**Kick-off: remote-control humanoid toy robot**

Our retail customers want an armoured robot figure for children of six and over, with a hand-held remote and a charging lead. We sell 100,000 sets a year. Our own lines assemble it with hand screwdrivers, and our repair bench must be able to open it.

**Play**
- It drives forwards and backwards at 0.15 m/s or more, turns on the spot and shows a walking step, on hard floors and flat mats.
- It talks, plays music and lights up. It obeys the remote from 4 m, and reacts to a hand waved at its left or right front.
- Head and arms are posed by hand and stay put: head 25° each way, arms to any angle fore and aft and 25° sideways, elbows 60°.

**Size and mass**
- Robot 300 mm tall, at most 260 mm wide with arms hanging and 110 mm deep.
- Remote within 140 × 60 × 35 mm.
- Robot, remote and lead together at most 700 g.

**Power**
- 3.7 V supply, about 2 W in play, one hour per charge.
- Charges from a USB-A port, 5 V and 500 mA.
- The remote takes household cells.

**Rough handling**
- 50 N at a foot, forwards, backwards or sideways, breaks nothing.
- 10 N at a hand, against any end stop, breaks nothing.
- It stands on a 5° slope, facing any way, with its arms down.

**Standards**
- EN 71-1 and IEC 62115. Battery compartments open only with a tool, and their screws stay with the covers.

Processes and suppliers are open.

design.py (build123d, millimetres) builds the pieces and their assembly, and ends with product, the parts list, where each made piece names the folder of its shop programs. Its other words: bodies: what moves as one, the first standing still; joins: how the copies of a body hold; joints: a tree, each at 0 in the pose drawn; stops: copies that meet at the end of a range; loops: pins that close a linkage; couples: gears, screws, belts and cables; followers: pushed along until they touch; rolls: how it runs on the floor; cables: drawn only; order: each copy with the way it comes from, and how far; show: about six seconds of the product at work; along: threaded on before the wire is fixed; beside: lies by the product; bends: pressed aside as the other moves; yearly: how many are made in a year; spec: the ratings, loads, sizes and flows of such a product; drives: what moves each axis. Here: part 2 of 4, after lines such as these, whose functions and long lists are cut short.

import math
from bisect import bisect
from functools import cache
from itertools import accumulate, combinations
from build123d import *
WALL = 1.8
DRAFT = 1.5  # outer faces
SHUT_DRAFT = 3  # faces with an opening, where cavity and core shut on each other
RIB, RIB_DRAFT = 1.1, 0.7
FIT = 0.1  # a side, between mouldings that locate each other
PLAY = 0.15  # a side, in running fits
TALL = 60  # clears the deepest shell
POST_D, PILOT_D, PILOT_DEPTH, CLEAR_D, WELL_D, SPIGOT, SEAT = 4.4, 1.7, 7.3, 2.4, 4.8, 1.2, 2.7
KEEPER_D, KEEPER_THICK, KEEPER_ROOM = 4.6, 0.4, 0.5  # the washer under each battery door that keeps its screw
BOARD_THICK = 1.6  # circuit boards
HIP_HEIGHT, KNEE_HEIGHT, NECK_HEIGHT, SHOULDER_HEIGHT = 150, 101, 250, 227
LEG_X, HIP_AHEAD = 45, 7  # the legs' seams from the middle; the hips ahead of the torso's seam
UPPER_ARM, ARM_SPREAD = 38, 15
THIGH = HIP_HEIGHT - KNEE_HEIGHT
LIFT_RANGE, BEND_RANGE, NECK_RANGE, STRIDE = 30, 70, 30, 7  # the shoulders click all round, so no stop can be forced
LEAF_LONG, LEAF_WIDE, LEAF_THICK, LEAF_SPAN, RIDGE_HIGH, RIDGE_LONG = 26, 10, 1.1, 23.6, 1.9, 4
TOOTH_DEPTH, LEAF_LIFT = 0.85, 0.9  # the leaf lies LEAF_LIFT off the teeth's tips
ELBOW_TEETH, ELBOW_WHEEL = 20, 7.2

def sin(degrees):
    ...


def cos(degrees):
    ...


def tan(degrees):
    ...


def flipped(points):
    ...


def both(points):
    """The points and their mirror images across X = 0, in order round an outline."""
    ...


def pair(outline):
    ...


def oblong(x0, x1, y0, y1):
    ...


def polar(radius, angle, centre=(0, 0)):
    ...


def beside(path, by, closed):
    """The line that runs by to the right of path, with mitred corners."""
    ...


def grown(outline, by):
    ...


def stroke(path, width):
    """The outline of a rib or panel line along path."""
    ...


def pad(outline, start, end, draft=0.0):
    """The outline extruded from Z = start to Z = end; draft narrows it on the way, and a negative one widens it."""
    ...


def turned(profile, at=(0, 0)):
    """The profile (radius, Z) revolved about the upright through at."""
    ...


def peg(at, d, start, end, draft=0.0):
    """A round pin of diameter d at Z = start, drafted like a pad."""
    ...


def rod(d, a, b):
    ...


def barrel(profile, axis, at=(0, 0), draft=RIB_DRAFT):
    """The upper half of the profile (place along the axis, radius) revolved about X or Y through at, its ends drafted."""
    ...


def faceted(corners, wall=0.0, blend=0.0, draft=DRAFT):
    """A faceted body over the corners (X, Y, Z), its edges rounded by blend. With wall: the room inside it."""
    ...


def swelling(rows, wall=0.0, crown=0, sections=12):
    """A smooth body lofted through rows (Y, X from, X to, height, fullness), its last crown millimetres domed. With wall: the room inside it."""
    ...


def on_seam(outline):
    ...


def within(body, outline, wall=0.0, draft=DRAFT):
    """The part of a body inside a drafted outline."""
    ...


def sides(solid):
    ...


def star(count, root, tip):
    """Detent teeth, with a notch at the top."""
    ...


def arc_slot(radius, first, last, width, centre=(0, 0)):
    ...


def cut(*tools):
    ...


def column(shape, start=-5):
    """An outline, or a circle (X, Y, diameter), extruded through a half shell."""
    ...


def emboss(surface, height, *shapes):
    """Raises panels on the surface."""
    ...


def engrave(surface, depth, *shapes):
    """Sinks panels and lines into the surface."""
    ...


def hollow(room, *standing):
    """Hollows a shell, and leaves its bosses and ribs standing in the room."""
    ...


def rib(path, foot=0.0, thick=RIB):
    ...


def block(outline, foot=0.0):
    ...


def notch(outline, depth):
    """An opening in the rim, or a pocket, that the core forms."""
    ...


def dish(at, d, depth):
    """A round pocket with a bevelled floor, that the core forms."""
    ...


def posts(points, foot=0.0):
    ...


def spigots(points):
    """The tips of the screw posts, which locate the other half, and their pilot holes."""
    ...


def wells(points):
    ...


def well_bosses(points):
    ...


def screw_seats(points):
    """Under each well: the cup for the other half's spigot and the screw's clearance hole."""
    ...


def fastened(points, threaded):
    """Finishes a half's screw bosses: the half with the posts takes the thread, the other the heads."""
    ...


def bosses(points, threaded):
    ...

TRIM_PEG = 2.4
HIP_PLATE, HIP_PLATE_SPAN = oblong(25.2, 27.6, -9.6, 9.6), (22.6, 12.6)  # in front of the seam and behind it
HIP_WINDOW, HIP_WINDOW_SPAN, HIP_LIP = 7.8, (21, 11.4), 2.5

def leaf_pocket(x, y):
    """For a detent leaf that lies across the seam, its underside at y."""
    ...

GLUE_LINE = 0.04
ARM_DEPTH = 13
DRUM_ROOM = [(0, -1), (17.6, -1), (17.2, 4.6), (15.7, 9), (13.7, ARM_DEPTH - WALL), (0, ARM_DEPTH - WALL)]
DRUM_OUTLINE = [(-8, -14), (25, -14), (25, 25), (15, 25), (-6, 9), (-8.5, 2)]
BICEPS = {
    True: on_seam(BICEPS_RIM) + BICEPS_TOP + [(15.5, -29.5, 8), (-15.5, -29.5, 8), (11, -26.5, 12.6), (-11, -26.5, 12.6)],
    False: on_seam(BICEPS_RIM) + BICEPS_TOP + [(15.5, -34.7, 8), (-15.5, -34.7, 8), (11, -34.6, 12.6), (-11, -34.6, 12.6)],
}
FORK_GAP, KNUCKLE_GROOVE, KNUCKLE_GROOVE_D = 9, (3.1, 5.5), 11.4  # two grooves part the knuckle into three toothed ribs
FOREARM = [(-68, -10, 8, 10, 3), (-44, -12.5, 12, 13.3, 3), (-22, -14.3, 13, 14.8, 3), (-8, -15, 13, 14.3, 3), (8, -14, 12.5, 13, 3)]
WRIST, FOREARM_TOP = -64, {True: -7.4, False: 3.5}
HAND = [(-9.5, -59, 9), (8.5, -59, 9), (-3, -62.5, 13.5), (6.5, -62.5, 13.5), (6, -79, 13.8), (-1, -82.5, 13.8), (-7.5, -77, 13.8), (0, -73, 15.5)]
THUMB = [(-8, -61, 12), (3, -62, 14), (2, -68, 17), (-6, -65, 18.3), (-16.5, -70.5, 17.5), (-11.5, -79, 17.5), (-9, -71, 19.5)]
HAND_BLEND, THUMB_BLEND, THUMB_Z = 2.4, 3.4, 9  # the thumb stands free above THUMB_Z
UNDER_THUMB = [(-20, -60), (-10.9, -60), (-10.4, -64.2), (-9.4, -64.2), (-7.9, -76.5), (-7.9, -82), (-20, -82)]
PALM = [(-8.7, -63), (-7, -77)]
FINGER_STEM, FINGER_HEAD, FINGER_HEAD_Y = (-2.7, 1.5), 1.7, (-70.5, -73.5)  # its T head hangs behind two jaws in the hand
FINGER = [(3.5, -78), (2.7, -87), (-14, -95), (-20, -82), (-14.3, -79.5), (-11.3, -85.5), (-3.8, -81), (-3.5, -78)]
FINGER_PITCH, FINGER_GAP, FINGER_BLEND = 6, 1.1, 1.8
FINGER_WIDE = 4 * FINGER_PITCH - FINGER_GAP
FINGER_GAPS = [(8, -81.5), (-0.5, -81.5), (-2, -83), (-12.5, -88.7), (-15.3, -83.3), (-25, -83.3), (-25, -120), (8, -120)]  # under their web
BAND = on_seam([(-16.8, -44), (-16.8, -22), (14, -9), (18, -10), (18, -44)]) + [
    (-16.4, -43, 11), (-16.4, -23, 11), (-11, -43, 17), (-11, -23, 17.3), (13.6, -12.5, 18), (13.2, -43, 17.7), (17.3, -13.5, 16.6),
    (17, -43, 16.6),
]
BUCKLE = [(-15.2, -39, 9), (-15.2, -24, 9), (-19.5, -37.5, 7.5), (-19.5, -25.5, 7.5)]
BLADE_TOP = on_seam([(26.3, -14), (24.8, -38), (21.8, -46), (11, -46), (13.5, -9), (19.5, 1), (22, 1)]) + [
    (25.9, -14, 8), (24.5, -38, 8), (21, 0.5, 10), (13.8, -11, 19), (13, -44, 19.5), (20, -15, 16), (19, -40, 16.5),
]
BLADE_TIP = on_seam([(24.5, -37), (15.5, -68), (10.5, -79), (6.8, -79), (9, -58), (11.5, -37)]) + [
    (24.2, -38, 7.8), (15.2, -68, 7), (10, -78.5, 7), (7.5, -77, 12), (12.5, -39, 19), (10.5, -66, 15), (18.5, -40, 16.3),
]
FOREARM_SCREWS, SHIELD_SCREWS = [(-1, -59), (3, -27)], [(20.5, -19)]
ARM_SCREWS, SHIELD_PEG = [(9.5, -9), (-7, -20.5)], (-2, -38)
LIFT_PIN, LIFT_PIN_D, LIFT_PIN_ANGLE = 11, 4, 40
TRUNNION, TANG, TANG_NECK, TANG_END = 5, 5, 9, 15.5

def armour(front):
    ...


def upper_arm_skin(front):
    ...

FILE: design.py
def upper_arm(front):
    with BuildPart() as shell:
        add(upper_arm_skin(front))
        leaf_y = ELBOW_WHEEL + LEAF_LIFT - UPPER_ARM
        cheeks = sides(
            block(oblong(LEAF_SPAN / 2, 17, -36, leaf_y + LEAF_THICK + 1.5))
        ) + sides(block(oblong(FORK_GAP + 0.2, 17, -37, leaf_y - 1.2)))
        hollow([within(turned(DRUM_ROOM), DRUM_OUTLINE, WALL), faceted(BICEPS[front], WALL)], *bosses(ARM_SCREWS, front), *cheeks)
        cut(
            notch(oblong(-FORK_GAP - 0.2, FORK_GAP + 0.2, -45, leaf_y + 0.8 + 0.8 * front), ELBOW_WHEEL + (2.5 if front else 0.6)),
            leaf_pocket(0, leaf_y),
        )
        if front:
            cut(notch(oblong(-FORK_GAP - 0.2, FORK_GAP + 0.2, leaf_y, leaf_y + 4), ELBOW_WHEEL + 1))  # a blunt lip over the knuckle
        cut(barrel([(-14.4, TRUNNION / 2 + PLAY), (14.4, TRUNNION / 2 + PLAY)], Axis.X, (0, -UPPER_ARM)))
        cut(column((0, 0, (POST_D if front else WELL_D + 2 * RIB) + 2 * ARM_DEPTH * tan(RIB_DRAFT) + 2 * PLAY), 5))
        add(
            extrude(Pos(Z=9) * arc_slot(LIFT_PIN, LIFT_PIN_ANGLE - LIFT_RANGE, LIFT_PIN_ANGLE, LIFT_PIN_D + 0.16), 6, mode=Mode.PRIVATE),
            mode=Mode.SUBTRACT,
        )
        fastened(ARM_SCREWS, front)
    return shell.part


def make_elbow_knuckle():
    """Z is the elbow axis; the tang points down Y into the forearm."""
    with BuildPart() as knuckle:
        half = FORK_GAP - 0.3
        add(pad(star(ELBOW_TEETH, ELBOW_WHEEL - TOOTH_DEPTH, ELBOW_WHEEL), 0, half, RIB_DRAFT))
        add(pad(both([(TANG_NECK / 2, -4), (TANG_NECK / 2, -TANG_END), (7, -TANG_END), (7, -TANG_END - 3)]), 0, TANG / 2))
        near, far = KNUCKLE_GROOVE
        cut(peg((0, 0), 9, 1, TALL, -RIB_DRAFT), turned([(KNUCKLE_GROOVE_D / 2, near + 0.1), (8, near), (8, far), (KNUCKLE_GROOVE_D / 2, far - 0.1)]))
        add([pad(stroke([polar(2, a), polar(5, a)], 1.4), 1, half - 0.3, RIB_DRAFT) for a in range(0, 360, 90)])  # they stay the trunnion
        add(turned([(0, 0), (TRUNNION / 2 + 0.1, 0), (TRUNNION / 2 - 0.05, 13.5), (TRUNNION / 2 - 0.5, 14), (1, 14), (0.9, 4), (0, 4)]))
        mirror(about=Plane.XY)
    return knuckle.part


def finger_stem():
    return oblong(*FINGER_STEM, FINGER[0][1] - 3, FINGER_HEAD_Y[0] - 1)


@cache
def forearm_skin(front):
    with BuildPart() as skin:
        arm = swelling(FOREARM)
        add(within(arm, oblong(-30, 30, WRIST, FOREARM_TOP[front]), 0, SHUT_DRAFT))
        engrave(arm, 0.6, oblong(-4, 6, -52.5, -50.5))
        add([faceted(HAND, 0, HAND_BLEND, SHUT_DRAFT), *[faceted(THUMB, 0, THUMB_BLEND, SHUT_DRAFT)] * front])
        if not front:
            cut(*wells(FOREARM_SCREWS))
    return skin.part


def forearm(front):
    with BuildPart() as shell:
        add(forearm_skin(front))
        top = FOREARM_TOP[True]
        standing = [rib([(-20, 1.25 - TANG_END), (20, 1.25 - TANG_END)], thick=2)]
        jaws = ((-10, FINGER_STEM[0] - 0.2), (FINGER_STEM[1] + 0.2, 10))
        standing += [block(oblong(*jaw, FINGER_HEAD_Y[1] - 2.3, FINGER_HEAD_Y[1] - FIT)) for jaw in jaws]
        if front:
            standing.append(rib(PALM, thick=2.4))  # the palm's wall runs on under the thumb
        else:
            standing.append(rib([(-20, top - 0.9), (20, top - 0.9)], thick=1.5))
        hollow(
            [
                within(swelling(FOREARM, WALL), oblong(-30, 30, WRIST, FOREARM_TOP[front]), WALL, SHUT_DRAFT),
                faceted(HAND, WALL, HAND_BLEND, SHUT_DRAFT),
                *(notch(grown(o, 0.3), FINGER_WIDE / 2 + FIT) for o in (FINGER, finger_stem())),
                *[faceted(THUMB, WALL, THUMB_BLEND, SHUT_DRAFT)] * front,
            ],
            *bosses(FOREARM_SCREWS, front), *standing,
        )
        if front:
            cut(notch(UNDER_THUMB, THUMB_Z))
        else:
            cut(notch(oblong(-20, 20, top, 10), 7.4))
        cut(
            notch(oblong(-TANG / 2 - FIT, TANG / 2 + FIT, -TANG_END - 1, top + 1), TANG_NECK / 2 + FIT),
            column((*SHIELD_PEG, TRIM_PEG + 0.1), 8),
        )
        fastened(FOREARM_SCREWS, front)
    return shell.part


def make_fingers():
    """Four round fingers, which slim toward their middle joints, on a web and a stem."""
    with BuildPart() as finger:
        half, top, foot = (FINGER_PITCH - FINGER_GAP) / 2, FINGER[0][1] + 1, FINGER[2][1] - 1
        slim = half - (top - foot) * tan(RIB_DRAFT)
        add(pad(FINGER, -half - 1, half + 1))
        add(Plane.YZ * pad([(top, -half), (top, half), (foot, slim), (foot, -slim)], -30, 10), mode=Mode.INTERSECT)
        fillet(finger.edges(), FINGER_BLEND)
    with BuildPart() as fingers:
        with BuildSketch() as web:
            Polygon(*grown(FINGER, 0.2), align=None)
            fillet(web.vertices(), FINGER_BLEND)
        extrude(amount=1.5 * FINGER_PITCH, taper=RIB_DRAFT)
        cut(column(FINGER_GAPS))
        head = oblong(FINGER_STEM[0] - FINGER_HEAD, FINGER_STEM[1] + FINGER_HEAD, *FINGER_HEAD_Y)
        add([pad(finger_stem(), 0, FINGER_WIDE / 2 - 0.3, RIB_DRAFT), pad(head, 0, FINGER_WIDE / 2 - 0.8, RIB_DRAFT)])
        with Locations((0, 0, FINGER_PITCH / 2), (0, 0, 1.5 * FINGER_PITCH)):
            add(finger.part)
        cut(peg((sum(FINGER_STEM) / 2, FINGER_HEAD_Y[1] + 0.5), 1.8, 4, TALL, -RIB_DRAFT))
        mirror(about=Plane.XY)
    return fingers.part


@cache
def shield_skin(front):
    with BuildPart() as skin:
        if front:
            band, top, tip = faceted(BAND, draft=SHUT_DRAFT), faceted(BLADE_TOP), faceted(BLADE_TIP)
            add([band, top, tip, faceted(BUCKLE)])
            emboss(band, 1.2, [(-8, -36), (9, -37), (10.5, -18), (-8, -28)])
            engrave(Pos(Z=1.2) * band, 0.6, (-4.5, -32, 3))
            engrave(
                top, 0.7, *([(14.5, y), (17.5, y - 2), (17.5, y + 0.8), (14.5, y + 2.8)] for y in (-19, -23, -27, -31)), (18.5, -37, 3.6),
            )
            engrave(top, 0.6, stroke([(15, -13.5), (19.5, -10.5), (20.5, -4)], 1), stroke([(22.3, -9), (22.6, -14.5)], 1))
            engrave(tip, 0.5, stroke([(18, -49), (11.5, -62)], 1))
        else:
            add(shield_skin(True))
            cut(*wells(SHIELD_SCREWS))
    return skin.part


def shield(front):
    with BuildPart() as shell:
        add(shield_skin(front))
        clear = [
            swelling(FOREARM, -0.2), faceted(HAND, -0.3, draft=SHUT_DRAFT), rod(9, (15, 2, 0), (30, 2, 0)),
            notch([(5, -7.6), (19.3, -7.6), (19.3, -2), (17.5, 0), (17.5, 9), (5, 9)], 12), notch(oblong(5, 17.4, -7.5, 9), 25),
        ]
        clear += [notch([(5, -40), (15, -40), (11, -62), (5, -62)], 6)]
        hollow(
            [faceted(BAND, 1.6, draft=SHUT_DRAFT), faceted(BLADE_TOP, 1.6), faceted(BLADE_TIP, 1.6), *clear], *bosses(SHIELD_SCREWS, front),
            peg(SHIELD_PEG, TRIM_PEG - 0.05, 11.5, TALL, -RIB_DRAFT), *(rib([p, (27, p[1])], 0, 2.6) for p in SHIELD_SCREWS),
        )
        fastened(SHIELD_SCREWS, front)
    return shell.part


# A back half is turned over to meet its front half, so the one built from these sizes serves the right arm.
@cache
def make_armour_front_left():
    return armour(True)


@cache
def make_armour_back_right():
    return armour(False)


@cache
def make_upper_arm_front_left():
    return upper_arm(True)


@cache
def make_upper_arm_back_right():
    return upper_arm(False)


@cache
def make_forearm_front_left():
    return forearm(True)


@cache
def make_forearm_back_right():
    return forearm(False)


@cache
def make_shield_front_left():
    return shield(True)


@cache
def make_shield_back_right():
    return shield(False)


# ---------------------------------------------------------------- Legs
# X aft, Y up, Z out of the seam; the thigh from the hip axis, the lower leg from the floor under the knee. True is the outer half.
THIGH_ROWS = {
    True: [
        (-49, -14.5, 13, 15, 3), (-38, -17, 18, 16.5, 3), (-25, -19, 22, 17.8, 2.8), (-15, -19, 22.5, 17.6, 2.7), (14, -19, 22.5, 16, 2.6),
    ],
    False: [(-49, -14.5, 13, 18.5, 3.5), (-38, -17, 18, 21, 3.5), (-25, -19, 22, 24, 3.5), (-15, -19, 22.5, 24, 3.5), (14, -19, 22.5, 25, 3.5)],
}
THIGH_CROWN, THIGH_END, REAR_GROOVES = 20, -44, (-14, -19, -24)
HIP_FACE = [(-17, 14.4), (-27, 23)]  # Y, Z: the inner half's flat beside the pelvis, and the slope below it
KNEE_DEPTH, DISC_TOP = {True: 14, False: 16.5}, {True: 20, False: 24}  # the thigh between the knee discs, and their faces
PAD_ARCS = [[(-12.5, 1.5), (0, 6.5), (11.5, 4)], [(-12, -6.5), (0, -1.5), (13, -3.5)]]  # the middle line of each pad: front, top, rear
PAD_PEGS, PAD_WIDE, PAD_HIGH, PAD_CORNER, PAD_BLEND = [(7.5, 5.5), (0, -1.5)], 6.6, 2.8, 2.6, 1.5
# X, Y, then Z of the outer and of the inner half
KNEE_BARREL = [
    (-15.5, -40, 6, 7), (-15.5, -51, 6, 7), (-9, -40, 14, 16.5), (-9, -53, 14, 16.5), (-10.5, -57.5, 6, 7), (-4, -58.5, 14, 16.5),
    (5, -58, 14, 16.5), (8.5, -53, 14, 16.5), (8.5, -40, 14, 16.5),
]
KNEE_ROLL = {
    True: [(-50, -15.3, 8, 12, 3.2), (-44, -17.7, 8, 15, 3.2), (-39, -19.3, 8, 17.3, 3.2), (-37, -18.7, 8, 16.8, 3.2), (-34.5, -15.5, 8, 14, 3.2)],
    False: [(-50, -15.3, 8, 14.5, 3.4), (-44, -17.7, 8, 18.5, 3.4), (-39, -19.3, 8, 21.5, 3.4), (-37, -18.7, 8, 21, 3.4), (-34.5, -15.5, 8, 18, 3.4)],
}
ROLL_END = -48.5  # it tucks in behind the knee plate
KNEE_PLATE = {
    True: [(66, -17, 18, 18.5, 2.8), (84, -20, 20, 17.8, 3.1), (105, -20, 20, 16.8, 3.6)],
    False: [(66, -17, 18, 20, 2.8), (84, -20, 20, 20, 3.1), (105, -20, 20, 19.3, 3.6)],
}
KNEE_PLATE_EDGE = [(-25, 83), (-18, 82.5), (-14.5, 78), (-10, 70), (25, 70), (25, 100.5), (-25, 102)]
SHIN = {True: [(48, -19, 14, 18, 2.4), (90, -16, 14, 14.5, 2.4)], False: [(48, -19, 14, 18.5, 2.4), (90, -16, 14, 16, 2.4)]}
CALF = {
    True: [(50, -4, 26, 23.5, 3.5), (68, -4, 29.5, 24, 3.2), (96, 1, 29, 22.5, 3)],
    False: [(50, -4, 26, 22.5, 3.5), (68, -4, 29.5, 23.5, 3.2), (96, 1, 29, 22.5, 3)],
}
CALF_CROWN, CALF_END = 15, 54
CALF_PLATE = [
    (8, 90, 21.5, 22), (-11, 69, 20.5, 20.5), (-12, 53, 21.5, 20.5), (-5, 50.5, 24.8, 23), (14, 56, 25.5, 24.3), (15, 75, 25.3, 25),
    (-4, 68, 25, 24.3),
]
ANKLE = [
    (-20, 54, 11, 9), (-25.5, 38, 13, 11), (-25.5, 14, 13, 11), (-12, 58, 18, 18.5), (-16, 14, 25, 20), (-6, 58, 21.5, 21.3),
    (-6, 14, 27.5, 22.5), (15, 59.5, 22.5, 21.3), (18, 14, 27.5, 22.5), (19, 59.5, 15, 15),
]
INSTEP = [
    (-26, 39, 14, 11), (-49, 32, 15, 7), (-56, 5.1, 17, 8), (-20, 24, 23, 19), (-46, 20, 19, 12), (-14, 38, 17, 15), (-14, 5.3, 22, 18),
]
SOLE = [
    (-54, 4.7, 19, 10), (-48, 21, 18, 12), (-22, 5.1, 32.5, 25), (-22, 21, 29.5, 23), (18, 5.1, 32.5, 26), (18, 22, 30, 24),
    (36.6, 4.7, 20, 14.5), (34, 22, 19.5, 14.5), (-20, 24, 24, 19), (18, 24.5, 25, 20),
]
HEEL = [(19.5, 51, 14, 14), (31, 27, 15, 15), (31, 16, 15, 15), (10, 16, 15, 15), (10, 51, 14, 14)]
FIN = [(3, 55, 26, 22.5), (-19, 24, 24.5, 20.5), (-9, 27, 32, 26), (10, 25, 31.5, 25.5), (12, 52, 25.5, 22.3), (-8, 22, 28, 22)]
HEEL_HUB, HEEL_GROOVE, KNEE_DISC = (22.5, 26), 36, 17
SKID_LOW, SKID_WIDE = 2.4, 7  # ramped guards under toe and heel, which touch only when the robot rocks
SKIDS = [[(-53.8, 6), (-51, SKID_LOW), (-48.5, SKID_LOW), (-42.5, 6)], [(30, 6), (34.2, SKID_LOW), (35.4, SKID_LOW), (36.1, 6)]]
THIGH_SCREWS, LEG_SCREWS = [(-10, -37), (-2, -15)], [(0, KNEE_HEIGHT), (-8, 81), (-45, 14), HEEL_HUB]
LINK_AT, LINK_WIDE, LINK_PIN = (15, -4), 6, 5
LINK_PATH = [(0, 0), (-0.4, -22), (4.6, -34), (4.6, -41), (0, -THIGH)]
PEG_HIGH, PEG_ROUND = 6.8, 3  # the hip block's peg, on which the link hangs
# Inside
# The link holds the whole lower leg level, so a web fills its bend, and its peg reaches forward to the thigh's bearing
LINK_WEB, LINK_WEB_THICK, EYE_WALL = [(-2, -20), (-2, -THIGH), *LINK_PATH[:0:-1]], 3, 2
PEG_MIDDLE, PEG_LONG, PEG_WALL, PEG_BLEND, PEG_PIN = (LINK_AT[0] - 1, LINK_AT[1]), 8.4, 2.1, 1.5, 5
LINK_BOSS, STAY_LONG, STAY_THICK = LINK_PIN + 2.4, 20, 1.3  # at the link's lower end, a rib ties each boss down into the calf
LINK_SOCKET, LINK_CORE, LINK_CORE_DEPTH = 7, 4, 14.5  # the inner boss is cored out behind the pin's socket
PEG_ROOM = [(7.2, -10), (30, -10), (30, 20), (10.5, 20), (10.5, 4), (8.3, 1.5)]  # the inner half of the thigh swings round the peg
# The hip block's journal runs through the inner half of the thigh into a socket in the outer half. Its bore passes the motor's plug.
HIP_JOURNAL, HIP_BORE, HIP_TIP, HIP_DRAFT, HIP_PAD = 12, 7.7, 7, 0.6, LEG_X - 30.3
HIP_BOSS, HIP_SOCKET, HIP_WALL, LEAD_SLOT = 4.1, 2.6, 1.8, 3.2  # the two bearings begin so far from the leg's seam
CLIP_GROOVE_D, CLIP_GROOVE_WIDE, CLIP_THICK = 11.5, 1.1, 1  # DIN 471, 12 x 1
CRANK, CRANK_D, CRANK_END, FORK_X = 10, 4.2, 27, 21
# Each foot stands on two axles, so its tyres always carry 60% of its load. The gear case leans back from the driven one into the ankle.
DRIVE_X, DRIVE_OUT, DRIVE_LEAN = -18, 5, 34  # the driven axle, and the gear case's seam outside the leg's
ROLLER_X, ROLLER_D, ROLLER_WIDE, SHAFT_D = 26.5, 14, 8, 2
MODULE, SHIFT, BACKLASH, PRESSURE_ANGLE = 0.5, 0.35, 0.08, 20
PINION_TEETH, WHEEL_TEETH, SMALL_TEETH, AXLE_TEETH = 9, 36, 10, 35
TYRE_D, TYRE_WIDE, TYRE_STRETCH, RIM_D = 26, 5, 0.3, 21  # the tyre is stretched on the radius, and grips the rim
TRACK, WHEEL_FLOOR, WHEEL_HUB = 34.4, 1, 0.35  # over both wheels, whose blind bores bottom on the axle's ends
AXLE_D, AXLE_LONG, AXLE_CHAMFER = 3, TRACK - 2 * WHEEL_FLOOR, 0.3
WHEEL_SEAT_D, GEAR_SEAT_D, COLLAR_D, COLLAR_THICK = 2.6, 3.4, 4.6, 0.8  # the wheels' knurls pass freely through gear and bearings
AXLE_Y = TYRE_D / 2
SECOND_Y = AXLE_Y + MODULE * (AXLE_TEETH + SMALL_TEETH) / 2
FIRST_Y = SECOND_Y + MODULE * (WHEEL_TEETH + SMALL_TEETH) / 2
MOTOR_Y = FIRST_Y + MODULE * (WHEEL_TEETH + PINION_TEETH) / 2
GEAR_WIDE, SMALL_WIDE, FIRST_Z, SECOND_Z, MOTOR_Z, AXLE_Z = 2.5, 5, 5.2, 1.2, 2.2, -2.4  # from the gear case's seam
GEAR_WEB, AXLE_GEAR_WIDE, AXLE_GEAR_Z = 1.5, 3.6, -3
CASE_WALL, CASE_ROOM, CASE_DEPTH, CASE_CAP = 1.2, 9.8, {True: 8, False: 4.1}, 11
CASE_SCREWS, CASE_EARS = [(7.5, MOTOR_Y + 11.8), (-13.4, AXLE_Y + 8.5)], both([(14.3, AXLE_Y + 18)])
EAR_THICK, EAR_PEG, TAB_SLOT = 2, 3.4, 7.2
MOTOR_D, MOTOR_FLAT, MOTOR_LONG, MOTOR_BOSS, MOTOR_SHAFT, TAB_HIGH = 20, 15, 25, 6.2, 6, 1.8  # size 130
PINION_WIDE, PINION_BORE = 4.4, 3.6  # its blind bore bottoms on the shaft's end


def half(corners, outer):
    return [(x, y, out if outer else inner) for x, y, out, inner in corners]


def leaning(point):
    """Where a point of the gear case lies in the lower leg."""
    x, y = point[0], point[1] - AXLE_Y
    return DRIVE_X + x * cos(DRIVE_LEAN) + y * sin(DRIVE_LEAN), AXLE_Y + y * cos(DRIVE_LEAN) - x * sin(DRIVE_LEAN)


def cross_groove(surface, start, end, y):
    """A groove that runs across the seam at Y = y, in the part of a leg that lies between X = start and end."""
    sunk = Pos(math.copysign(0.7, start - end), 0, -0.3) * surface
    return max(pad(oblong(start, end, y, y + 1.2), -1, 26, -RIB_DRAFT).cut(sunk).solids(), key=lambda s: s.volume)


def journal_radius(z):
    """Of the hip's journal, at z outward from the leg's seam."""
    return HIP_JOURNAL / 2 - (z + HIP_BOSS) * tan(HIP_DRAFT)


def thigh_body(outer, wall=0.0):
    body = within(swelling(THIGH_ROWS[outer], wall, THIGH_CROWN), oblong(-40, 40, THIGH_END, 30), wall)
    if outer:
        return body
    (y0, z0), (y1, z1) = HIP_FACE
    step = beside([(30, z0), (y0, z0), (2 * y1 - y0, 2 * z1 - z0)], -wall, False)
    return body.cut(Plane.YZ * pad(step + [(30, 50)], -40, 40)).solids()[0]


def knee_roll(outer, wall=0.0):
    return within(swelling(KNEE_ROLL[outer], wall), oblong(-30, 0, ROLL_END, -30), wall)


@cache
def thigh_skin(outer):
    with BuildPart() as skin:
        body, depth = thigh_body(outer), KNEE_DEPTH[outer]
        add(body)
        if outer:
            engrave(body, 0.6, (3, -13, 4), (-4, -19, 4), (-10, -25, 4), stroke([(13, -11), (13, -23), (2, -34), (-10, -34)], 1))
        else:
            engrave(body, 0.6, (-7, -25, 4), (0, -29, 4))
        add(knee_roll(outer))
        cut(peg((0, -THIGH), KNEE_DISC + 1.2, depth, TALL, -DRAFT))
        add(faceted(half(KNEE_BARREL, outer)))
        cut(*(cross_groove(body, 14.5, 30, y) for y in REAR_GROOVES))
        if not outer:
            add(
                turned(
                    [
                        (0, 13), (CRANK_D / 2 + 0.12, 13), (CRANK_D / 2 - 0.04, CRANK_END - 0.5), (CRANK_D / 2 - 0.5, CRANK_END),
                        (0, CRANK_END),
                    ],
                    (-CRANK, 0),
                )
            )
            flat, mouth = HIP_FACE[0][1], journal_radius(-HIP_FACE[0][1]) + PLAY
            bearing = [(0, 0), (journal_radius(0) + PLAY, 0), (mouth, flat - 0.6), (mouth + 1, flat + 0.4), (0, flat + 0.4)]
            cut(*wells(THIGH_SCREWS), turned(bearing))
    return skin.part


def thigh(outer):
    with BuildPart() as shell:
        add(thigh_skin(outer))
        depth = KNEE_DEPTH[outer]
        standing = [peg((0, -THIGH), KNEE_DISC + 4, depth - WALL, TALL, -DRAFT)]
        standing += [peg((0, 0), HIP_JOURNAL + 2 * HIP_WALL, HIP_SOCKET if outer else HIP_BOSS + FIT, TALL, -RIB_DRAFT)]
        standing += [rib([(HIP_JOURNAL / 2, LINK_AT[1]), (30, LINK_AT[1])], LINK_WIDE / 2 + 0.3)] * outer  # keeps the link on its peg
        room = [thigh_body(outer, WALL), faceted(half(KNEE_BARREL, outer), WALL), knee_roll(outer, WALL)]
        hollow(room, *bosses(THIGH_SCREWS, outer), *standing)
        cut(column((0, -THIGH, (POST_D if outer else WELL_D + 2 * RIB) + 2 * depth * tan(RIB_DRAFT) + 2 * PLAY), 5))
        cut(notch(oblong(10, 30, -50, -25.5), LINK_WIDE / 2 + 0.4), notch(oblong(-9.5, -3, -63, -55), 3))
        if outer:
            cut(notch(oblong(10.5, 30, -10, 20), LINK_WIDE / 2 + 0.2), *(column((*p, TRIM_PEG + 0.1), 5) for p in PAD_PEGS))
            mouth = journal_radius(HIP_SOCKET) + PLAY
            lead_in = [(0, HIP_SOCKET - 0.5), (mouth + 1, HIP_SOCKET - 0.5), (mouth, HIP_SOCKET + 0.5)]
            socket = turned(lead_in + [(journal_radius(20) + PLAY, 20), (0, 20)])
            cut(socket.intersect(thigh_body(True, WALL)).solids()[0])
        else:
            cut(notch(PEG_ROOM, 25))
        fastened(THIGH_SCREWS, outer)
    return shell.part


def pad_outline(k, wide):
    edges = [beside(PAD_ARCS[k], way * wide / 2, False) for way in (1, -1)]
    with BuildSketch() as outline:
        with BuildLine():
            for edge in edges:
                ThreePointArc(*edge)
            for end in (0, -1):
                Line(edges[0][end], edges[1][end])
        make_face()
        fillet(outline.vertices(), PAD_CORNER)
    return outline.face()


@cache
def thigh_pad_skin(k):
    with BuildPart() as skin:
        add(Solid.make_loft([(Pos(Z=z) * pad_outline(k, PAD_WIDE - 2 * z * tan(RIB_DRAFT))).outer_wire() for z in (0, 24)], ruled=True))
        add(swelling(THIGH_ROWS[True], -PAD_HIGH, THIGH_CROWN), mode=Mode.INTERSECT)
        fillet(skin.faces().sort_by(Axis.Z)[-1].edges(), PAD_BLEND)
    return skin.part


def thigh_pad(k):
    with BuildPart() as bar:
        add(thigh_pad_skin(k))
        body = Pos(Z=GLUE_LINE) * thigh_body(True)
        cut(body, pad(oblong(-30, 30, -30, 30), -1, 1))
        add((Pos(Z=0.5) * body).intersect(column((*PAD_PEGS[k], TRIM_PEG))).solids()[0].cut(Pos(Z=-2.8) * body))
    return bar.part


@cache
def make_upper_pad_left():
    return thigh_pad(0)


@cache
def make_lower_pad_left():
    return thigh_pad(1)


def make_leg_link():
    with BuildPart() as link:
        eyes = [(LINK_PATH[0], PEG_PIN), (LINK_PATH[-1], LINK_PIN)]
        add([pad(stroke(LINK_PATH, 4.2), 0, LINK_WIDE / 2), *(peg(p, pin + 2 * EYE_WALL, 0, LINK_WIDE / 2) for p, pin in eyes)])
        add(pad(LINK_WEB, 0, LINK_WEB_THICK / 2))
        cut(
            *(
                turned(
                    [
                        (0, 0), (pin / 2 + PLAY, 0), (pin / 2 + PLAY, LINK_WIDE / 2 - 0.4),
                        (pin / 2 + PLAY + 0.4, LINK_WIDE / 2), (0, LINK_WIDE / 2),
                    ],
                    p,
                )
                for p, pin in eyes
            )
        )
        mirror(about=Plane.XY)
    return link.part


HIP_PLATE_X = (HIP_PLATE[0][0] + HIP_PLATE[1][0]) / 2
CLIP_Z = LEG_X - HIP_PLATE_X - HIP_BOSS + FIT  # the circlip's groove begins so far out from the middle of the plate


@cache
def hip_block_skin():
    """X aft and Y up from the hip axis, Z outward from the middle of its plate."""
    face, seam = LEG_X - HIP_PAD - HIP_PLATE_X, LEG_X - HIP_PLATE_X
    shoulder, tip = seam - LINK_WIDE / 2 - PLAY, seam + LINK_WIDE / 2
    with BuildPart() as skin:
        with BuildSketch() as section:
            with Locations(PEG_MIDDLE):
                Rectangle(PEG_LONG, PEG_HIGH)
            fillet(section.vertices().group_by(Axis.X)[0], PEG_ROUND / 2)
            fillet(section.vertices().group_by(Axis.X)[-1], PEG_ROUND)
        extrude(amount=shoulder)
        draft(skin.faces().filter_by(Plane.XY, reverse=True), Plane.XY, RIB_DRAFT)
        add(pad(oblong(-30, 30, -30, 30), 0, face))  # trimmed to the pelvis's window once the peg is blended into it
        fillet(skin.faces().filter_by(Plane.XY).sort_by(Axis.Z)[1].inner_wires()[0].edges(), PEG_BLEND)
        front, back, high = HIP_AHEAD - HIP_WINDOW_SPAN[0] + FIT, HIP_AHEAD + HIP_WINDOW_SPAN[1] - FIT, HIP_WINDOW - FIT
        add(
            pad(
                [
                    (front, 0.27 - high), (HIP_AHEAD, -high), (back, 0.15 - high), (back, high - 0.15), (HIP_AHEAD, high),
                    (front, high - 0.27),
                ],
                0, tip, RIB_DRAFT,
            ),
            mode=Mode.INTERSECT,
        )
        add(
            [
                Pos(HIP_AHEAD, 0, -HIP_PLATE_X) * Rot(0, -90, 0) * pad(HIP_PLATE, 0, end, RIB_DRAFT)
                for end in (HIP_PLATE_SPAN[0], -HIP_PLATE_SPAN[1])
            ]
        )
        root, end, groove = journal_radius(-HIP_PAD), seam + HIP_TIP, CLIP_GROOVE_D / 2
        add(
            turned(
                [
                    (0, face), (root + 0.7, face), (root, face + 0.7), (HIP_JOURNAL / 2, CLIP_Z), (groove, CLIP_Z),
                    (groove, CLIP_Z + CLIP_GROOVE_WIDE), (HIP_JOURNAL / 2, CLIP_Z + CLIP_GROOVE_WIDE), (journal_radius(HIP_TIP), end - 0.6),
                    (journal_radius(HIP_TIP) - 0.6, end), (0, end),
                ]
            )
        )
        r = PEG_PIN / 2
        add(turned([(0, shoulder), (r + 0.4, shoulder), (r + 0.04, shoulder + 0.4), (r - 0.04, tip - 0.4), (r - 0.4, tip), (0, tip)], LINK_AT))
        cut(peg(LINK_AT, 2, tip, shoulder, RIB_DRAFT))
        cut(pad(oblong(-8, -2.5, -LEAD_SLOT / 2, LEAD_SLOT / 2), seam - LEAD_SLOT / 2, TALL, -RIB_DRAFT))  # the motor's lead turns out here
    return skin.part


@cache
def make_hip_block_left():
    with BuildPart() as hip:
        add(hip_block_skin())
        face, end = LEG_X - HIP_PAD - HIP_PLATE_X, LEG_X - HIP_PLATE_X + HIP_TIP
        high, hub = HIP_WINDOW - 1.9, HIP_JOURNAL / 2
        for way, reach in ((-1, HIP_WINDOW_SPAN[0] - HIP_AHEAD - 1.6), (1, PEG_MIDDLE[0] - PEG_LONG / 2)):
            pocket = [(reach, -high), (reach, high), (hub - 2, high), (hub, 2.5), (hub, -2.5), (hub - 2, -high)]
            cut(pad([(way * x, y) for x, y in pocket], -3, face - 2, RIB_DRAFT))  # between them, a hub ties the journal to the plate
        mouth = HIP_BORE / 2 + end * tan(HIP_DRAFT)
        cut(turned([(0, -2), (mouth + 1.4, -2), (mouth, -0.6), (HIP_BORE / 2, end), (0, end)]))
        core = PEG_LONG - 2 * PEG_WALL
        with BuildSketch(Plane.XY.offset(-2)), Locations(PEG_MIDDLE):
            SlotOverall(core, PEG_HIGH - 2 * PEG_WALL)
        extrude(amount=15, taper=RIB_DRAFT, mode=Mode.SUBTRACT)
        cut(Pos(X=PEG_MIDDLE[0]) * pad(oblong(-core / 2, core / 2, 1, high), -3, face - 2, RIB_DRAFT))  # the peg's walls run on as ribs
        add(extrude(Pos(Z=-3) * arc_slot(CRANK, 180 - STRIDE, 180 + STRIDE, CRANK_D + 0.3), 10, mode=Mode.PRIVATE), mode=Mode.SUBTRACT)
    return hip.part


def make_rocker():
    """X across and Y up from its pivot; the forks stand along Z and take the thighs' crank pins.

    If both legs are forced one way, its slim arms give until the hip blocks' stops take the load.
    """
    gap = CRANK_D / 2 + 0.15
    with BuildPart() as rocker:
        with BuildSketch():
            Rectangle(2 * FORK_X, 3.1)
            with GridLocations(2 * FORK_X, 0, 2, 1):
                RectangleRounded(2.8, 2 * gap + 4.4, 0.3)
            Circle(3.8)
        extrude(amount=2)
        add(
            [
                peg((0, 0), 7.6, 2, 4),
                *(pad(oblong(x - 1.2, x + 1.2, y, y + 2), 2, 8.5, RIB_DRAFT) for x in (-FORK_X, FORK_X) for y in (gap, -gap - 2)),
            ]
        )
        Cylinder(POST_D / 2 + 0.2, 10, mode=Mode.SUBTRACT)
    return rocker.part


def calf(outer, wall=0.0):
    return within(swelling(CALF[outer], wall, CALF_CROWN), oblong(-30, 50, CALF_END, 110), wall)


def knee_plate(outer, wall=0.0):
    return within(swelling(KNEE_PLATE[outer], wall), KNEE_PLATE_EDGE, wall, SHUT_DRAFT)


@cache
def lower_leg_skin(outer):
    with BuildPart() as skin:
        top, plate = DISC_TOP[outer], half(CALF_PLATE, outer)
        add([faceted(half(c, outer)) for c in (ANKLE, FIN)])
        add([*(faceted(half(c, outer), blend=1.5) for c in (INSTEP, HEEL)), faceted(half(SOLE, outer), blend=1.5, draft=SHUT_DRAFT)])
        add([swelling(SHIN[outer]), knee_plate(outer), faceted(plate, blend=2), calf(outer)])
        r = KNEE_DISC / 2
        add(turned([(0, 0), (r + top * tan(SHUT_DRAFT), 0), (r, top - 2.2), (r - 1, top - 1), (r - 3.5, top), (0, top)], (0, KNEE_HEIGHT)))
        add(turned([(0, 0), (5.3, 0), (5, 19), (4, 20), (0, 20)], HEEL_HUB))
        engrave(faceted(plate), 0.7, [(9, 60), (9, 76), (-1, 65), (-2, 56)])
        cut(cross_groove(faceted(half(HEEL, outer)), 23, 35, HEEL_GROOVE))
        if outer:
            add([pad(skid, 0, SKID_WIDE, SHUT_DRAFT) for skid in SKIDS])
        else:
            cut(*wells(LEG_SCREWS))
    return skin.part

def lower_leg(outer):
    with BuildPart() as shell:
        add(lower_leg_skin(outer))
        link, ears = (LINK_AT[0], KNEE_HEIGHT + LINK_AT[1]), [leaning(p) for p in CASE_EARS]
        roller, ear_foot = (ROLLER_X, ROLLER_D / 2), DRIVE_OUT + EAR_THICK if outer else EAR_THICK - DRIVE_OUT
        knee_room = notch([(-10.3, 112), (-10.3, 95), (-5, 90), (6, 90), (10.4, 97), (10.4, 112)], KNEE_DEPTH[outer] + 0.3)
        mouth = within(swelling(KNEE_PLATE[outer], WALL), oblong(-25, -7, 93, 110), WALL)  # the knee plate is open to the thigh's roll
        room = [faceted(half(c, outer), WALL) for c in (ANKLE, INSTEP, HEEL, FIN, CALF_PLATE)]
        room.append(faceted(half(SOLE, outer), WALL, draft=SHUT_DRAFT))
        room += [swelling(SHIN[outer], WALL), knee_plate(outer, WALL), calf(outer, WALL), knee_room, mouth]
        room.append(dish((0, KNEE_HEIGHT), KNEE_DISC - 2 * WALL, DISC_TOP[outer] - WALL - 0.4))
        track = DRIVE_OUT + AXLE_Z if outer else -DRIVE_OUT - AXLE_Z
        if outer:  # room for the outer wheel
            wheel_room = dish((DRIVE_X, AXLE_Y), TYRE_D + 1, track + TRACK / 2 + 0.5)
            room.append(wheel_room.intersect(pad(oblong(-60, 40, AXLE_Y, 40), -2, TALL)).solids()[0])
        else:  # room for the motor's tail
            tail = MOTOR_LONG - MOTOR_Z - DRIVE_OUT
            room += [dish(leaning((0, MOTOR_Y)), MOTOR_D + 3.4, tail + CASE_WALL + 0.4), dish(leaning((0, MOTOR_Y)), 12.6, tail + 2.4)]
        room += [peg(HEEL_HUB, 7, -1, 18.2, RIB_DRAFT), Pos(*HEEL_HUB) * notch(oblong(-3.2, 3.2, -6, 0), 18.2)]
        hollow(
            room, *bosses(LEG_SCREWS, outer), peg(link, LINK_BOSS, LINK_WIDE / 2 + PLAY, TALL, -RIB_DRAFT), *posts(ears, max(ear_foot, 0)),
            rib([link, (link[0], link[1] - STAY_LONG)], LINK_WIDE / 2 + 2 * PLAY, STAY_THICK),
            *(rib([leaning((x, y - 4.6)), leaning((x, y + 4.6))], ear_foot + 0.5, 1.3) for x, y in CASE_EARS * outer),
            peg(roller, 4.6, ROLLER_WIDE / 2 + PLAY, TALL, -RIB_DRAFT),
            # Crossed ribs tie the knee's post to its disc, close beside the thigh
            *(rib([polar(7, a, (0, KNEE_HEIGHT)), polar(-7, a, (0, KNEE_HEIGHT))], KNEE_DEPTH[outer] + 0.4) for a in (0, 90)),
        )
        cut(
            notch(oblong(DRIVE_X - TYRE_D / 2, DRIVE_X + TYRE_D / 2, 0, 8), track + TRACK / 2 + 0.8),
            notch(oblong(ROLLER_X - 7.4, ROLLER_X + 7.4, 0, 9), ROLLER_WIDE / 2 + PLAY),
        )
        cut(notch(oblong(9, 23, 90, 105), LINK_WIDE / 2 + PLAY), peg(roller, SHAFT_D + 0.28, 0, 10.2, RIB_DRAFT))
        if outer:
            add(
                [
                    turned([(0, -6), (LINK_PIN / 2 - 0.5, -6), (LINK_PIN / 2 - 0.06, -5.5), (LINK_PIN / 2 + 0.04, 4), (0, 4)], link),
                    *(peg(p, EAR_PEG, ear_foot - 2 * EAR_THICK + 0.3, ear_foot) for p in ears),
                ]
            )
            cut(peg(link, 2, -6, 11, RIB_DRAFT))
        else:
            add([peg(p, POST_D, 0, ear_foot, RIB_DRAFT) for p in ears])
            cut(peg(link, LINK_PIN + 2 * FIT, 0, LINK_SOCKET, RIB_DRAFT), peg(link, LINK_CORE, 0, LINK_CORE_DEPTH, RIB_DRAFT))
        fastened(LEG_SCREWS, outer)
    return shell.part


# An inner half is turned over to meet its outer half, so the one built from these sizes serves the right leg.
@cache
def make_thigh_outer_left():
    return thigh(True)


@cache
def make_thigh_inner_right():
    return thigh(False)


@cache
def make_lower_leg_outer_left():
    return lower_leg(True)


@cache
def make_lower_leg_inner_right():
    return lower_leg(False)


# ---------------------------------------------------------------- Foot drive
def gear_outline(teeth, shift, turn=0.0):
    """Involute teeth, one of them straight up unless turned by a share of the pitch."""
    pitch = MODULE * teeth / 2
    base, tip, root = pitch * cos(PRESSURE_ANGLE), pitch + MODULE * ((0.9 if shift > 0 else 1) + shift), pitch - MODULE * (1.25 - shift)
    roll = lambda r: math.degrees(math.sqrt(max(r / base, 1) ** 2 - 1) - math.acos(min(base / r, 1)))
    thick = MODULE * (math.pi / 2 + 2 * shift * tan(PRESSURE_ANGLE)) - BACKLASH / 2
    flank = lambda r: math.degrees(thick / 2 / pitch) + roll(pitch) - roll(r)
    start, edges = max(base, root), []
    for k in range(teeth):
        middle = 90 + 360 * (k + turn) / teeth
        for way in (-1, 1):
            edges.append(Edge.make_three_point_arc(*(polar(r, middle + way * flank(r)) for r in (start, (start + tip) / 2, tip))))
            if root < start:
                edges.append(Edge.make_line(polar(root, middle + way * flank(root)), polar(start, middle + way * flank(start))))
        edges.append(Edge.make_line(polar(tip, middle - flank(tip)), polar(tip, middle + flank(tip))))
        edges.append(Edge.make_line(polar(root, middle + flank(root)), polar(root, middle + 360 / teeth - flank(root))))
    return Face(Wire(edges))


def bore(d, start, end):
    """A bore along Z with a lead-in at each end."""
    cut(turned([(0, start), (d / 2 + 0.2, start), (d / 2, start + 0.3), (d / 2, end - 0.3), (d / 2 + 0.2, end), (0, end)]))


def make_motor_pinion():
    with BuildPart() as pinion:
        extrude(gear_outline(PINION_TEETH, SHIFT), PINION_WIDE, dir=(0, 0, 1))
        r = SHAFT_D / 2 - 0.02
        cut(turned([(0, 0), (r + 0.2, 0), (r, 0.4), (r, PINION_BORE), (0, PINION_BORE)]))
    return pinion.part


def make_compound_gear():
    with BuildPart() as gear:
        extrude(gear_outline(WHEEL_TEETH, -SHIFT), GEAR_WIDE, dir=(0, 0, 1))
        extrude(gear_outline(SMALL_TEETH, SHIFT, 0.5), SMALL_WIDE, dir=(0, 0, -1))
        cut(turned([(2.6, GEAR_WEB), (6.8, GEAR_WEB), (7, GEAR_WIDE), (2.4, GEAR_WIDE)]))
        bore(SHAFT_D + 0.2, -SMALL_WIDE, GEAR_WIDE)
    return gear.part


def make_axle_gear():
    with BuildPart() as gear:
        extrude(gear_outline(AXLE_TEETH, -SHIFT), AXLE_GEAR_WIDE, dir=(0, 0, 1))
        cut(turned([(3.3, 2), (6.3, 2), (6.5, AXLE_GEAR_WIDE), (3.1, AXLE_GEAR_WIDE)]))
        bore(GEAR_SEAT_D - 0.06, 0, AXLE_GEAR_WIDE)
    return gear.part


def axle_profile():
    """(radius, Z) from end to end: wheel seat, journal, collar, gear seat, journal, wheel seat."""
    end, seat, gear = AXLE_LONG / 2, AXLE_LONG / 2 - TYRE_WIDE - WHEEL_HUB + WHEEL_FLOOR, AXLE_GEAR_Z - AXLE_Z
    r = WHEEL_SEAT_D / 2
    tip = [(0, end), (r - AXLE_CHAMFER, end), (r, end - AXLE_CHAMFER), (r, seat), (AXLE_D / 2, seat - 0.35)]
    middle = [
        (AXLE_D / 2, gear - COLLAR_THICK), (COLLAR_D / 2, gear - COLLAR_THICK), (COLLAR_D / 2, gear), (GEAR_SEAT_D / 2, gear),
        (GEAR_SEAT_D / 2, gear + AXLE_GEAR_WIDE), (AXLE_D / 2, gear + AXLE_GEAR_WIDE + 0.4),
    ]
    return [(r, -z) for r, z in tip] + middle + tip[::-1]


def make_axle():  # its straight knurls under gear and wheels are not drawn
    with BuildPart() as axle:
        with BuildSketch(Plane.XZ):
            Polygon(*axle_profile(), align=None)
        revolve(axis=Axis.Z)
    return axle.part


def make_drive_wheel():
    """Its hub stands out along +Z, toward the gear case; the crowned rim keeps the tyre on."""
    with BuildPart() as wheel:
        r, w, seat = RIM_D / 2, TYRE_WIDE / 2, WHEEL_SEAT_D / 2 - 0.02
        with BuildSketch(Plane.XZ):
            Polygon(
                (0, -w), (2.8, -w), (2.9, -0.8), (r - 1.5, -0.8), (r - 1.4, -w), (r - 0.2, -w), (r, 0), (r - 0.2, w), (r - 1.4, w),
                (r - 1.5, 0.8), (2.9, 0.8), (2.8, w + WHEEL_HUB), (seat + 0.3, w + WHEEL_HUB), (seat, w), (seat, WHEEL_FLOOR - w),
                (0, WHEEL_FLOOR - w), align=None,
            )
        revolve(axis=Axis.Z)
    return wheel.part


def make_tyre():  # drawn as moulded, before it is stretched on
    with BuildPart() as tyre:
        r, w = RIM_D / 2 - TYRE_STRETCH, TYRE_WIDE / 2
        with BuildSketch(Plane.XZ):
            Polygon(
                (r - 0.2, -w), (TYRE_D / 2 - 0.6, -w), (TYRE_D / 2, 0.6 - w), (TYRE_D / 2, w - 0.6), (TYRE_D / 2 - 0.6, w), (r - 0.2, w),
                (r, 0), align=None,
            )
        revolve(axis=Axis.Z)
    return tyre.part


def make_idler_roller():
    with BuildPart() as roller:
        r, w = ROLLER_D / 2, ROLLER_WIDE / 2
        with BuildSketch(Plane.XZ):
            Polygon(
                (0, -w), (2.4, -w), (2.5, -0.8), (r - 1.7, -0.8), (r - 1.6, 0.4 - w), (r - 0.15, 0.4 - w), (r, 0), (r - 0.15, w - 0.4),
                (r - 1.6, w - 0.4), (r - 1.7, 0.8), (2.5, 0.8), (2.4, w), (0, w), align=None,
            )
        revolve(axis=Axis.Z)
        bore(SHAFT_D + 0.2, -w, w)
    return roller.part


def motor_outline(gap=0.0):
    with BuildSketch() as outline:
        Circle(MOTOR_D / 2 + gap)
        Rectangle(2 * MOTOR_D, MOTOR_FLAT + 2 * gap, mode=Mode.INTERSECT)
    return outline.sketch


def case_body(lid, inside):
    """Gear chamber and motor pocket of a case half, or the room in them."""
    wall = 0 if inside else CASE_WALL
    with BuildPart() as body:
        with BuildSketch():
            with Locations((0, (AXLE_Y + MOTOR_Y - 3) / 2)):
                SlotCenterToCenter(MOTOR_Y - 3 - AXLE_Y, 2 * (CASE_ROOM + wall), rotation=90)
        extrude(amount=CASE_DEPTH[lid] + wall, taper=RIB_DRAFT)
        depth = CASE_DEPTH[lid] if lid else MOTOR_LONG - MOTOR_Z + FIT
        extrude(Pos(Y=MOTOR_Y) * motor_outline(0.32 + wall), depth + wall, taper=RIB_DRAFT)
        if not lid and not inside:
            chamfer(body.faces().sort_by(Axis.Z)[-1].edges(), 0.9)
    return body.part


def case_screws(lid):
    return CASE_SCREWS if lid else flipped(CASE_SCREWS)


@cache
def gear_case_skin(lid):
    with BuildPart() as skin:
        add(case_body(lid, False))
        add(
            [
                pad(stroke([(-CASE_EARS[0][0], CASE_EARS[0][1]), CASE_EARS[0]], 5.6), 0, EAR_THICK),
                *(peg(p, 6.6, 0, EAR_THICK) for p in CASE_EARS),
            ]
        )
        add([peg(p, 6.6, 0, SEAT if not lid else PILOT_DEPTH + 0.2, RIB_DRAFT) for p in case_screws(lid)])
        if lid:
            add([peg((0, y), d, 0, CASE_CAP, RIB_DRAFT) for y, d in ((FIRST_Y, 4.6), (MOTOR_Y, MOTOR_BOSS + 2 * CASE_WALL + 0.3))])
        else:
            add([peg((0, y), 4.6, 0, high, RIB_DRAFT) for y, high in ((FIRST_Y, 7.8), (SECOND_Y, 9.8))])
            add(pad(oblong(-1.3, 1.3, FIRST_Y, FIRST_Y + 3.3), 0, 7.7, RIB_DRAFT))
            add(peg((0, AXLE_Y), 6.6, 0, TRACK / 2 - AXLE_Z - TYRE_WIDE - WHEEL_HUB - 0.25, RIB_DRAFT))
            # The motor slides in with its tabs, suppressor and lead along this slot, which its can then shuts
            cut(pad(oblong(-TAB_SLOT / 2, TAB_SLOT / 2, MOTOR_Y + MOTOR_FLAT / 2 - 0.1, MOTOR_Y + 12), -1, TALL, -RIB_DRAFT))
    return skin.part


def make_gear_case_lid():
    with BuildPart() as lid:
        add(gear_case_skin(True))
        # A collar, open toward the first gear, takes the motor's front boss and bears on its face
        collar = peg((0, MOTOR_Y), MOTOR_BOSS + 2 * CASE_WALL + 0.2, MOTOR_Z, TALL, -RIB_DRAFT)
        collar = collar.cut(peg((0, FIRST_Y), 2 * CASE_ROOM + 0.2, 0, TALL + 1, RIB_DRAFT))
        hollow(case_body(True, True), peg((0, SECOND_Y), 4, SECOND_Z + GEAR_WIDE + PLAY, TALL, -RIB_DRAFT), collar)
        seat, top = MOTOR_BOSS / 2 + 0.05, CASE_CAP - CASE_WALL
        cut(
            turned([(0, MOTOR_Z - 1), (seat + 0.3, MOTOR_Z - 1), (seat + 0.3, MOTOR_Z), (seat, MOTOR_Z + 0.3), (seat - 0.07, top), (0, top)], (0, MOTOR_Y)),
            peg((0, FIRST_Y), SHAFT_D + 0.05, 0, top), peg((0, SECOND_Y), SHAFT_D + 0.05, 0, 7.8), column((0, AXLE_Y, AXLE_D + 0.2)),
            *(column((*p, EAR_PEG + 0.15)) for p in CASE_EARS),
        )
        spigots(CASE_SCREWS)
    return lid.part


def make_gear_case_base():
    with BuildPart() as base:
        add(gear_case_skin(False))
        hollow(case_body(False, True), peg((0, FIRST_Y), 4.4, 0, TALL, -RIB_DRAFT))
        cut(
            peg((0, FIRST_Y), SHAFT_D + 0.05, -1, 6.4), peg((0, SECOND_Y), SHAFT_D + 0.05, 0, 8.4),
            *(column((*p, EAR_PEG + 0.15)) for p in CASE_EARS),
        )
        cut(turned([(0, 0), (2, 0), (1.9, 10.5), (AXLE_D / 2 + 0.1, 11), (AXLE_D / 2 + 0.1, 20), (0, 20)], (0, AXLE_Y)))
        cut(column((0, MOTOR_Y, 10.3), 15))
        screw_seats(case_screws(False))
    return base.part


# ---------------------------------------------------------------- Remote
# X across, Y up from its foot, Z out of the seam. True is the top, with the keys.
REMOTE_DEPTH = {True: 12, False: 14}
REMOTE_HEAD_RIM = [(19, 48), (27, 75), (23, 103), (10, 116)]
REMOTE_GRIP_RIM = [(15.2, 0), (22, 33), (19, 72)]
HORN = [(6, 117.5, 8), (9, 118, 7), (21, 105, 8), (19.5, 103, 12.3), (6.5, 112.5, 12), (9, 114.5, 11)]
KEYS_Y, CENTRE_KEY = 86, 11.4
ARROW_KEY = both([(0, 16.6), (6.9, 11.6), (5.6, 7.6), (0, 8.3)])
CORNER_KEY = [(8.6, 14.6), (14.8, 7.4), (17.2, 7.8), (17.2, 12.8), (13, 17.2), (9.8, 17.2)]
# Inside and behind
REMOTE_SCREWS, REMOTE_PINS = both([(15.5, 58), (12.5, 107.5)]), [(0, 66.5), (0, 105)]
KEY_PILLS = [(0, 0), *(polar(12.2, 90 * k) for k in range(4)), *both([(13.6, 12.6), (13.6, -12.6)])]
KEY_WEB, KEY_HOLLOW, PILL_D, PILL_THICK = 0.8, 1, 3.6, 0.6  # a key travels 0.4 against 3 N
REMOTE_BOARD_Z, MAT, KEY_TOP, EMITTER_Y = 7.6, 1.4, 13.8, 111.5
AAA_D, AAA_LONG, AAA_X, AAA_Z = 10.3, 44.3, 5.4, 6.7  # IEC LR03
CELL_BAY, CELL_BAY_FLOOR, CONTACT_REACH, CONTACT_INNER = oblong(-10.9, 10.9, 8.5, 57.5), 1.4, 11.7, 2.4
CONTACT_GROOVE, DIVIDER_TOP = 0.5, 4.6  # each contact is pressed down between two grooves, where its barbs bite
GROOVED_BAY = both(
    [
        (CONTACT_REACH, CELL_BAY[0][1]), (CONTACT_REACH, CELL_BAY[0][1] + CONTACT_GROOVE), (CELL_BAY[1][0], CELL_BAY[0][1] + CONTACT_GROOVE),
        (CELL_BAY[1][0], CELL_BAY[2][1] - CONTACT_GROOVE), (CONTACT_REACH, CELL_BAY[2][1] - CONTACT_GROOVE), (CONTACT_REACH, CELL_BAY[2][1]),
    ]
)
DIVIDER = both(  # keeps the plus and the minus contact apart, and has their inner grooves
    [
        (CONTACT_INNER + 0.9, 55.8), (CONTACT_INNER + 0.9, CELL_BAY[2][1] - CONTACT_GROOVE), (CONTACT_INNER, CELL_BAY[2][1] - CONTACT_GROOVE),
        (CONTACT_INNER, 58),
    ]
)
DOOR, DOOR_Z, DOOR_THICK, DOOR_SCREW = oblong(-12.3, 12.3, 0.5, 57.4), 12.2, 1.5, (0, 3.8)
DOOR_CUP, DOOR_CUP_DEPTH, DOOR_SEAT = oblong(-3.6, 3.6, 0.5, 7.2), 1.9, -0.4  # sinks the screw's head flush


def remote_forms(top):
    z = REMOTE_DEPTH[top]
    head = both(
        on_seam(REMOTE_HEAD_RIM) + [(26, 75, 5), (22, 102.5, 5), (9.5, 115.5, 6), (16, 62, z), (21.5, 76, z), (19.5, 102, z), (7, 110, z)]
    )
    if top:
        return head, both(on_seam(REMOTE_GRIP_RIM) + [(21, 33, 5), (14.8, 2, 4), (11, 70, z - 0.3), (12.5, 33, z - 0.3), (8, 3, z - 3)])
    return head, both(on_seam(REMOTE_GRIP_RIM) + [(21, 33, 7), (15, 0.4, 8), (16, 70, z - 0.3), (17, 33, z - 0.3), (14.6, 0.4, z - 0.3)])


def key_outlines(gap=0.0):
    """The nine keys, about the middle one."""
    with BuildSketch() as keys:
        with PolarLocations(0, 4):
            Polygon(*grown(ARROW_KEY, gap), align=None)
        for x, y in ((1, 1), (1, -1), (-1, 1), (-1, -1)):
            Polygon(*grown([(x * a, y * b) for a, b in CORNER_KEY], gap), align=None)
        corners = [v for v in keys.vertices() if abs(math.hypot(v.X, v.Y) - ARROW_KEY[3][1] + gap) > 0.2]
        fillet(corners, 1 + gap / 2)
        Circle(CENTRE_KEY / 2 + gap)
    return keys.sketch


@cache
def remote_skin(top):
    with BuildPart() as skin:
        head, grip = remote_forms(top)
        add([faceted(head, blend=1.8), faceted(grip, blend=1.8)])
        if top:
            add(sides(faceted(HORN)))
            engrave(Part() + sides(faceted(HORN)), 0.6, *pair(stroke([(10.5, 113), (18, 106.5)], 1)))
            engrave(faceted(grip), 0.6, *pair(stroke([(12.5, 19), (9.5, 13), (9, 5)], 1)), *((x, 30, 1.8) for x in (-15.5, 15.5)))
            engrave(
                faceted(grip), 0.6, both([(0, 45), (8.5, 53), (5, 58.5)]), both([(0, 32), (10, 38), (10.5, 47), (0, 41)]),
                stroke([(-9, 31.5), (0, 27), (9, 31.5)], 1), *pair(stroke([(8.5, 28), (8, 20), (2.5, 16), (2.5, 5)], 1)),
            )
            engrave(faceted(head), 0.5, oblong(-7, 7, 63, 64.6), *pair(stroke([(9, 64), (15, 64), (19.5, 73.5)], 1)))
        else:
            cut(
                pad(oblong(DOOR[0][0] - FIT, DOOR[1][0] + FIT, -2, DOOR[2][1] + FIT), DOOR_Z, TALL),
                pad(GROOVED_BAY, CELL_BAY_FLOOR, DOOR_Z + 0.1, -0.5).cut(pad(DIVIDER, CELL_BAY_FLOOR, DIVIDER_TOP, RIB_DRAFT)),
            )
            seat, x, y = DOOR_Z - DOOR_CUP_DEPTH, DOOR_CUP[2][0] + FIT, DOOR_CUP[2][1] + FIT
            cut(
                *wells(REMOTE_SCREWS), pad(oblong(-x, x, -2, y), seat, TALL), peg(DOOR_SCREW, KEEPER_D + 2 * PLAY, seat - KEEPER_ROOM, TALL),
                peg(DOOR_SCREW, PILOT_D, seat - PILOT_DEPTH, TALL),
            )
    return skin.part


def emitter_ribs():
    """They hold the emitter's flange between them."""
    return [block(oblong(-4, 4, EMITTER_Y - 1.3, EMITTER_Y - 0.15), 0.6), block(oblong(-4, 4, EMITTER_Y + 1.15, 116))]


def emitter_seat():
    cut(rod(5.1, (0, EMITTER_Y, 0), (0, 120, 0)))


def make_remote_top():
    with BuildPart() as shell:
        add(remote_skin(True))
        hollow(
            [faceted(c, WALL) for c in remote_forms(True)], *posts(REMOTE_SCREWS),
            *sides(rib([REMOTE_SCREWS[1], polar(6, 45, REMOTE_SCREWS[1])], 0, 2.6)), *posts(REMOTE_PINS, REMOTE_BOARD_Z + MAT - 0.3),
            *emitter_ribs(),
        )
        add([peg(p, TRIM_PEG, REMOTE_BOARD_Z - 1.4, REMOTE_BOARD_Z + MAT) for p in REMOTE_PINS])
        extrude(Pos(0, KEYS_Y, 9.5) * key_outlines(0.3), 5, dir=(0, 0, 1), mode=Mode.SUBTRACT)
        emitter_seat()
        spigots(REMOTE_SCREWS)
    return shell.part


def make_remote_bottom():
    with BuildPart() as shell:
        add(remote_skin(False))
        supports = REMOTE_PINS + both([(16, KEYS_Y)])
        hollow(
            [faceted(c, WALL) for c in remote_forms(False)], *well_bosses(REMOTE_SCREWS), block(grown(GROOVED_BAY, 1.4)),
            block(grown(DOOR, 0.6), DOOR_Z - 1.5), block(grown(DOOR_CUP, 1.3), DOOR_Z - DOOR_CUP_DEPTH - 1.6),
            *posts([DOOR_SCREW], DOOR_Z - DOOR_CUP_DEPTH - PILOT_DEPTH - 1.2), rib([(0, 0), (0, 8)], DOOR_Z - DOOR_CUP_DEPTH - PILOT_DEPTH - 1, 2.6),
            *posts(supports), *emitter_ribs(),
        )
        add([peg(p, POST_D, 0, BOARD_THICK + FIT - REMOTE_BOARD_Z, RIB_DRAFT) for p in supports])
        cut(notch(oblong(-2.2, 2.2, CELL_BAY[2][1] - 0.3, 62), DOOR_Z - 0.3))  # for the door's hook
        cut(*sides(notch(oblong(AAA_X - 1.2, AAA_X + 1.2, CELL_BAY[2][1] - 0.3, 62), 4)))  # for the leads
        emitter_seat()
        screw_seats(REMOTE_SCREWS)
    return shell.part


def make_remote_door():
    with BuildPart() as door:
        add(
            [
                pad(DOOR, 0, DOOR_THICK), pad(oblong(-1.9, 1.9, 55, DOOR[2][1]), -1.7, 0),
                pad(oblong(-1.9, 1.9, DOOR[2][1], 59.2), -1.7, -0.4), pad(DOOR_CUP, 0, -DOOR_CUP_DEPTH, RIB_DRAFT),
            ]
        )
        cut(peg(DOOR_SCREW, WELL_D, DOOR_SEAT, TALL, -RIB_DRAFT))
        cut(column((*DOOR_SCREW, CLEAR_D)), *(pad(oblong(-6, 6, y, y + 1), 1.1, 2) for y in (44, 47, 50)))
    return door.part


def make_keypad():
    """Silicone keys, each hung in a thin web of the mat."""
    with BuildPart() as keypad:
        with BuildSketch():
            Polygon(*both([(10, -21.5), (14.3, -18.7), (18.9, -13.4), (18.9, 13.4), (14, 19), (4, 21.5)]), align=None)
            with Locations(*((x, y - KEYS_Y) for x, y in REMOTE_PINS)):
                Circle(TRIM_PEG / 2 + FIT, mode=Mode.SUBTRACT)
            with Locations(*((x, y - KEYS_Y) for x, y in REMOTE_SCREWS)):
                Circle(2.5, mode=Mode.SUBTRACT)
        extrude(amount=MAT)
        extrude(Pos(Z=MAT) * key_outlines(), KEY_TOP - REMOTE_BOARD_Z - MAT, dir=(0, 0, 1))
        fillet(keypad.edges().group_by(Axis.Z)[-1], 0.7)
        extrude(key_outlines(KEY_WEB), KEY_HOLLOW, dir=(0, 0, 1), mode=Mode.SUBTRACT)
    return keypad.part


def make_key_pill():
    """Bridges two combs on the board when its key is pressed."""
    with BuildPart() as pill:
        add(peg((0, 0), PILL_D, 0, -PILL_THICK))
    return pill.part
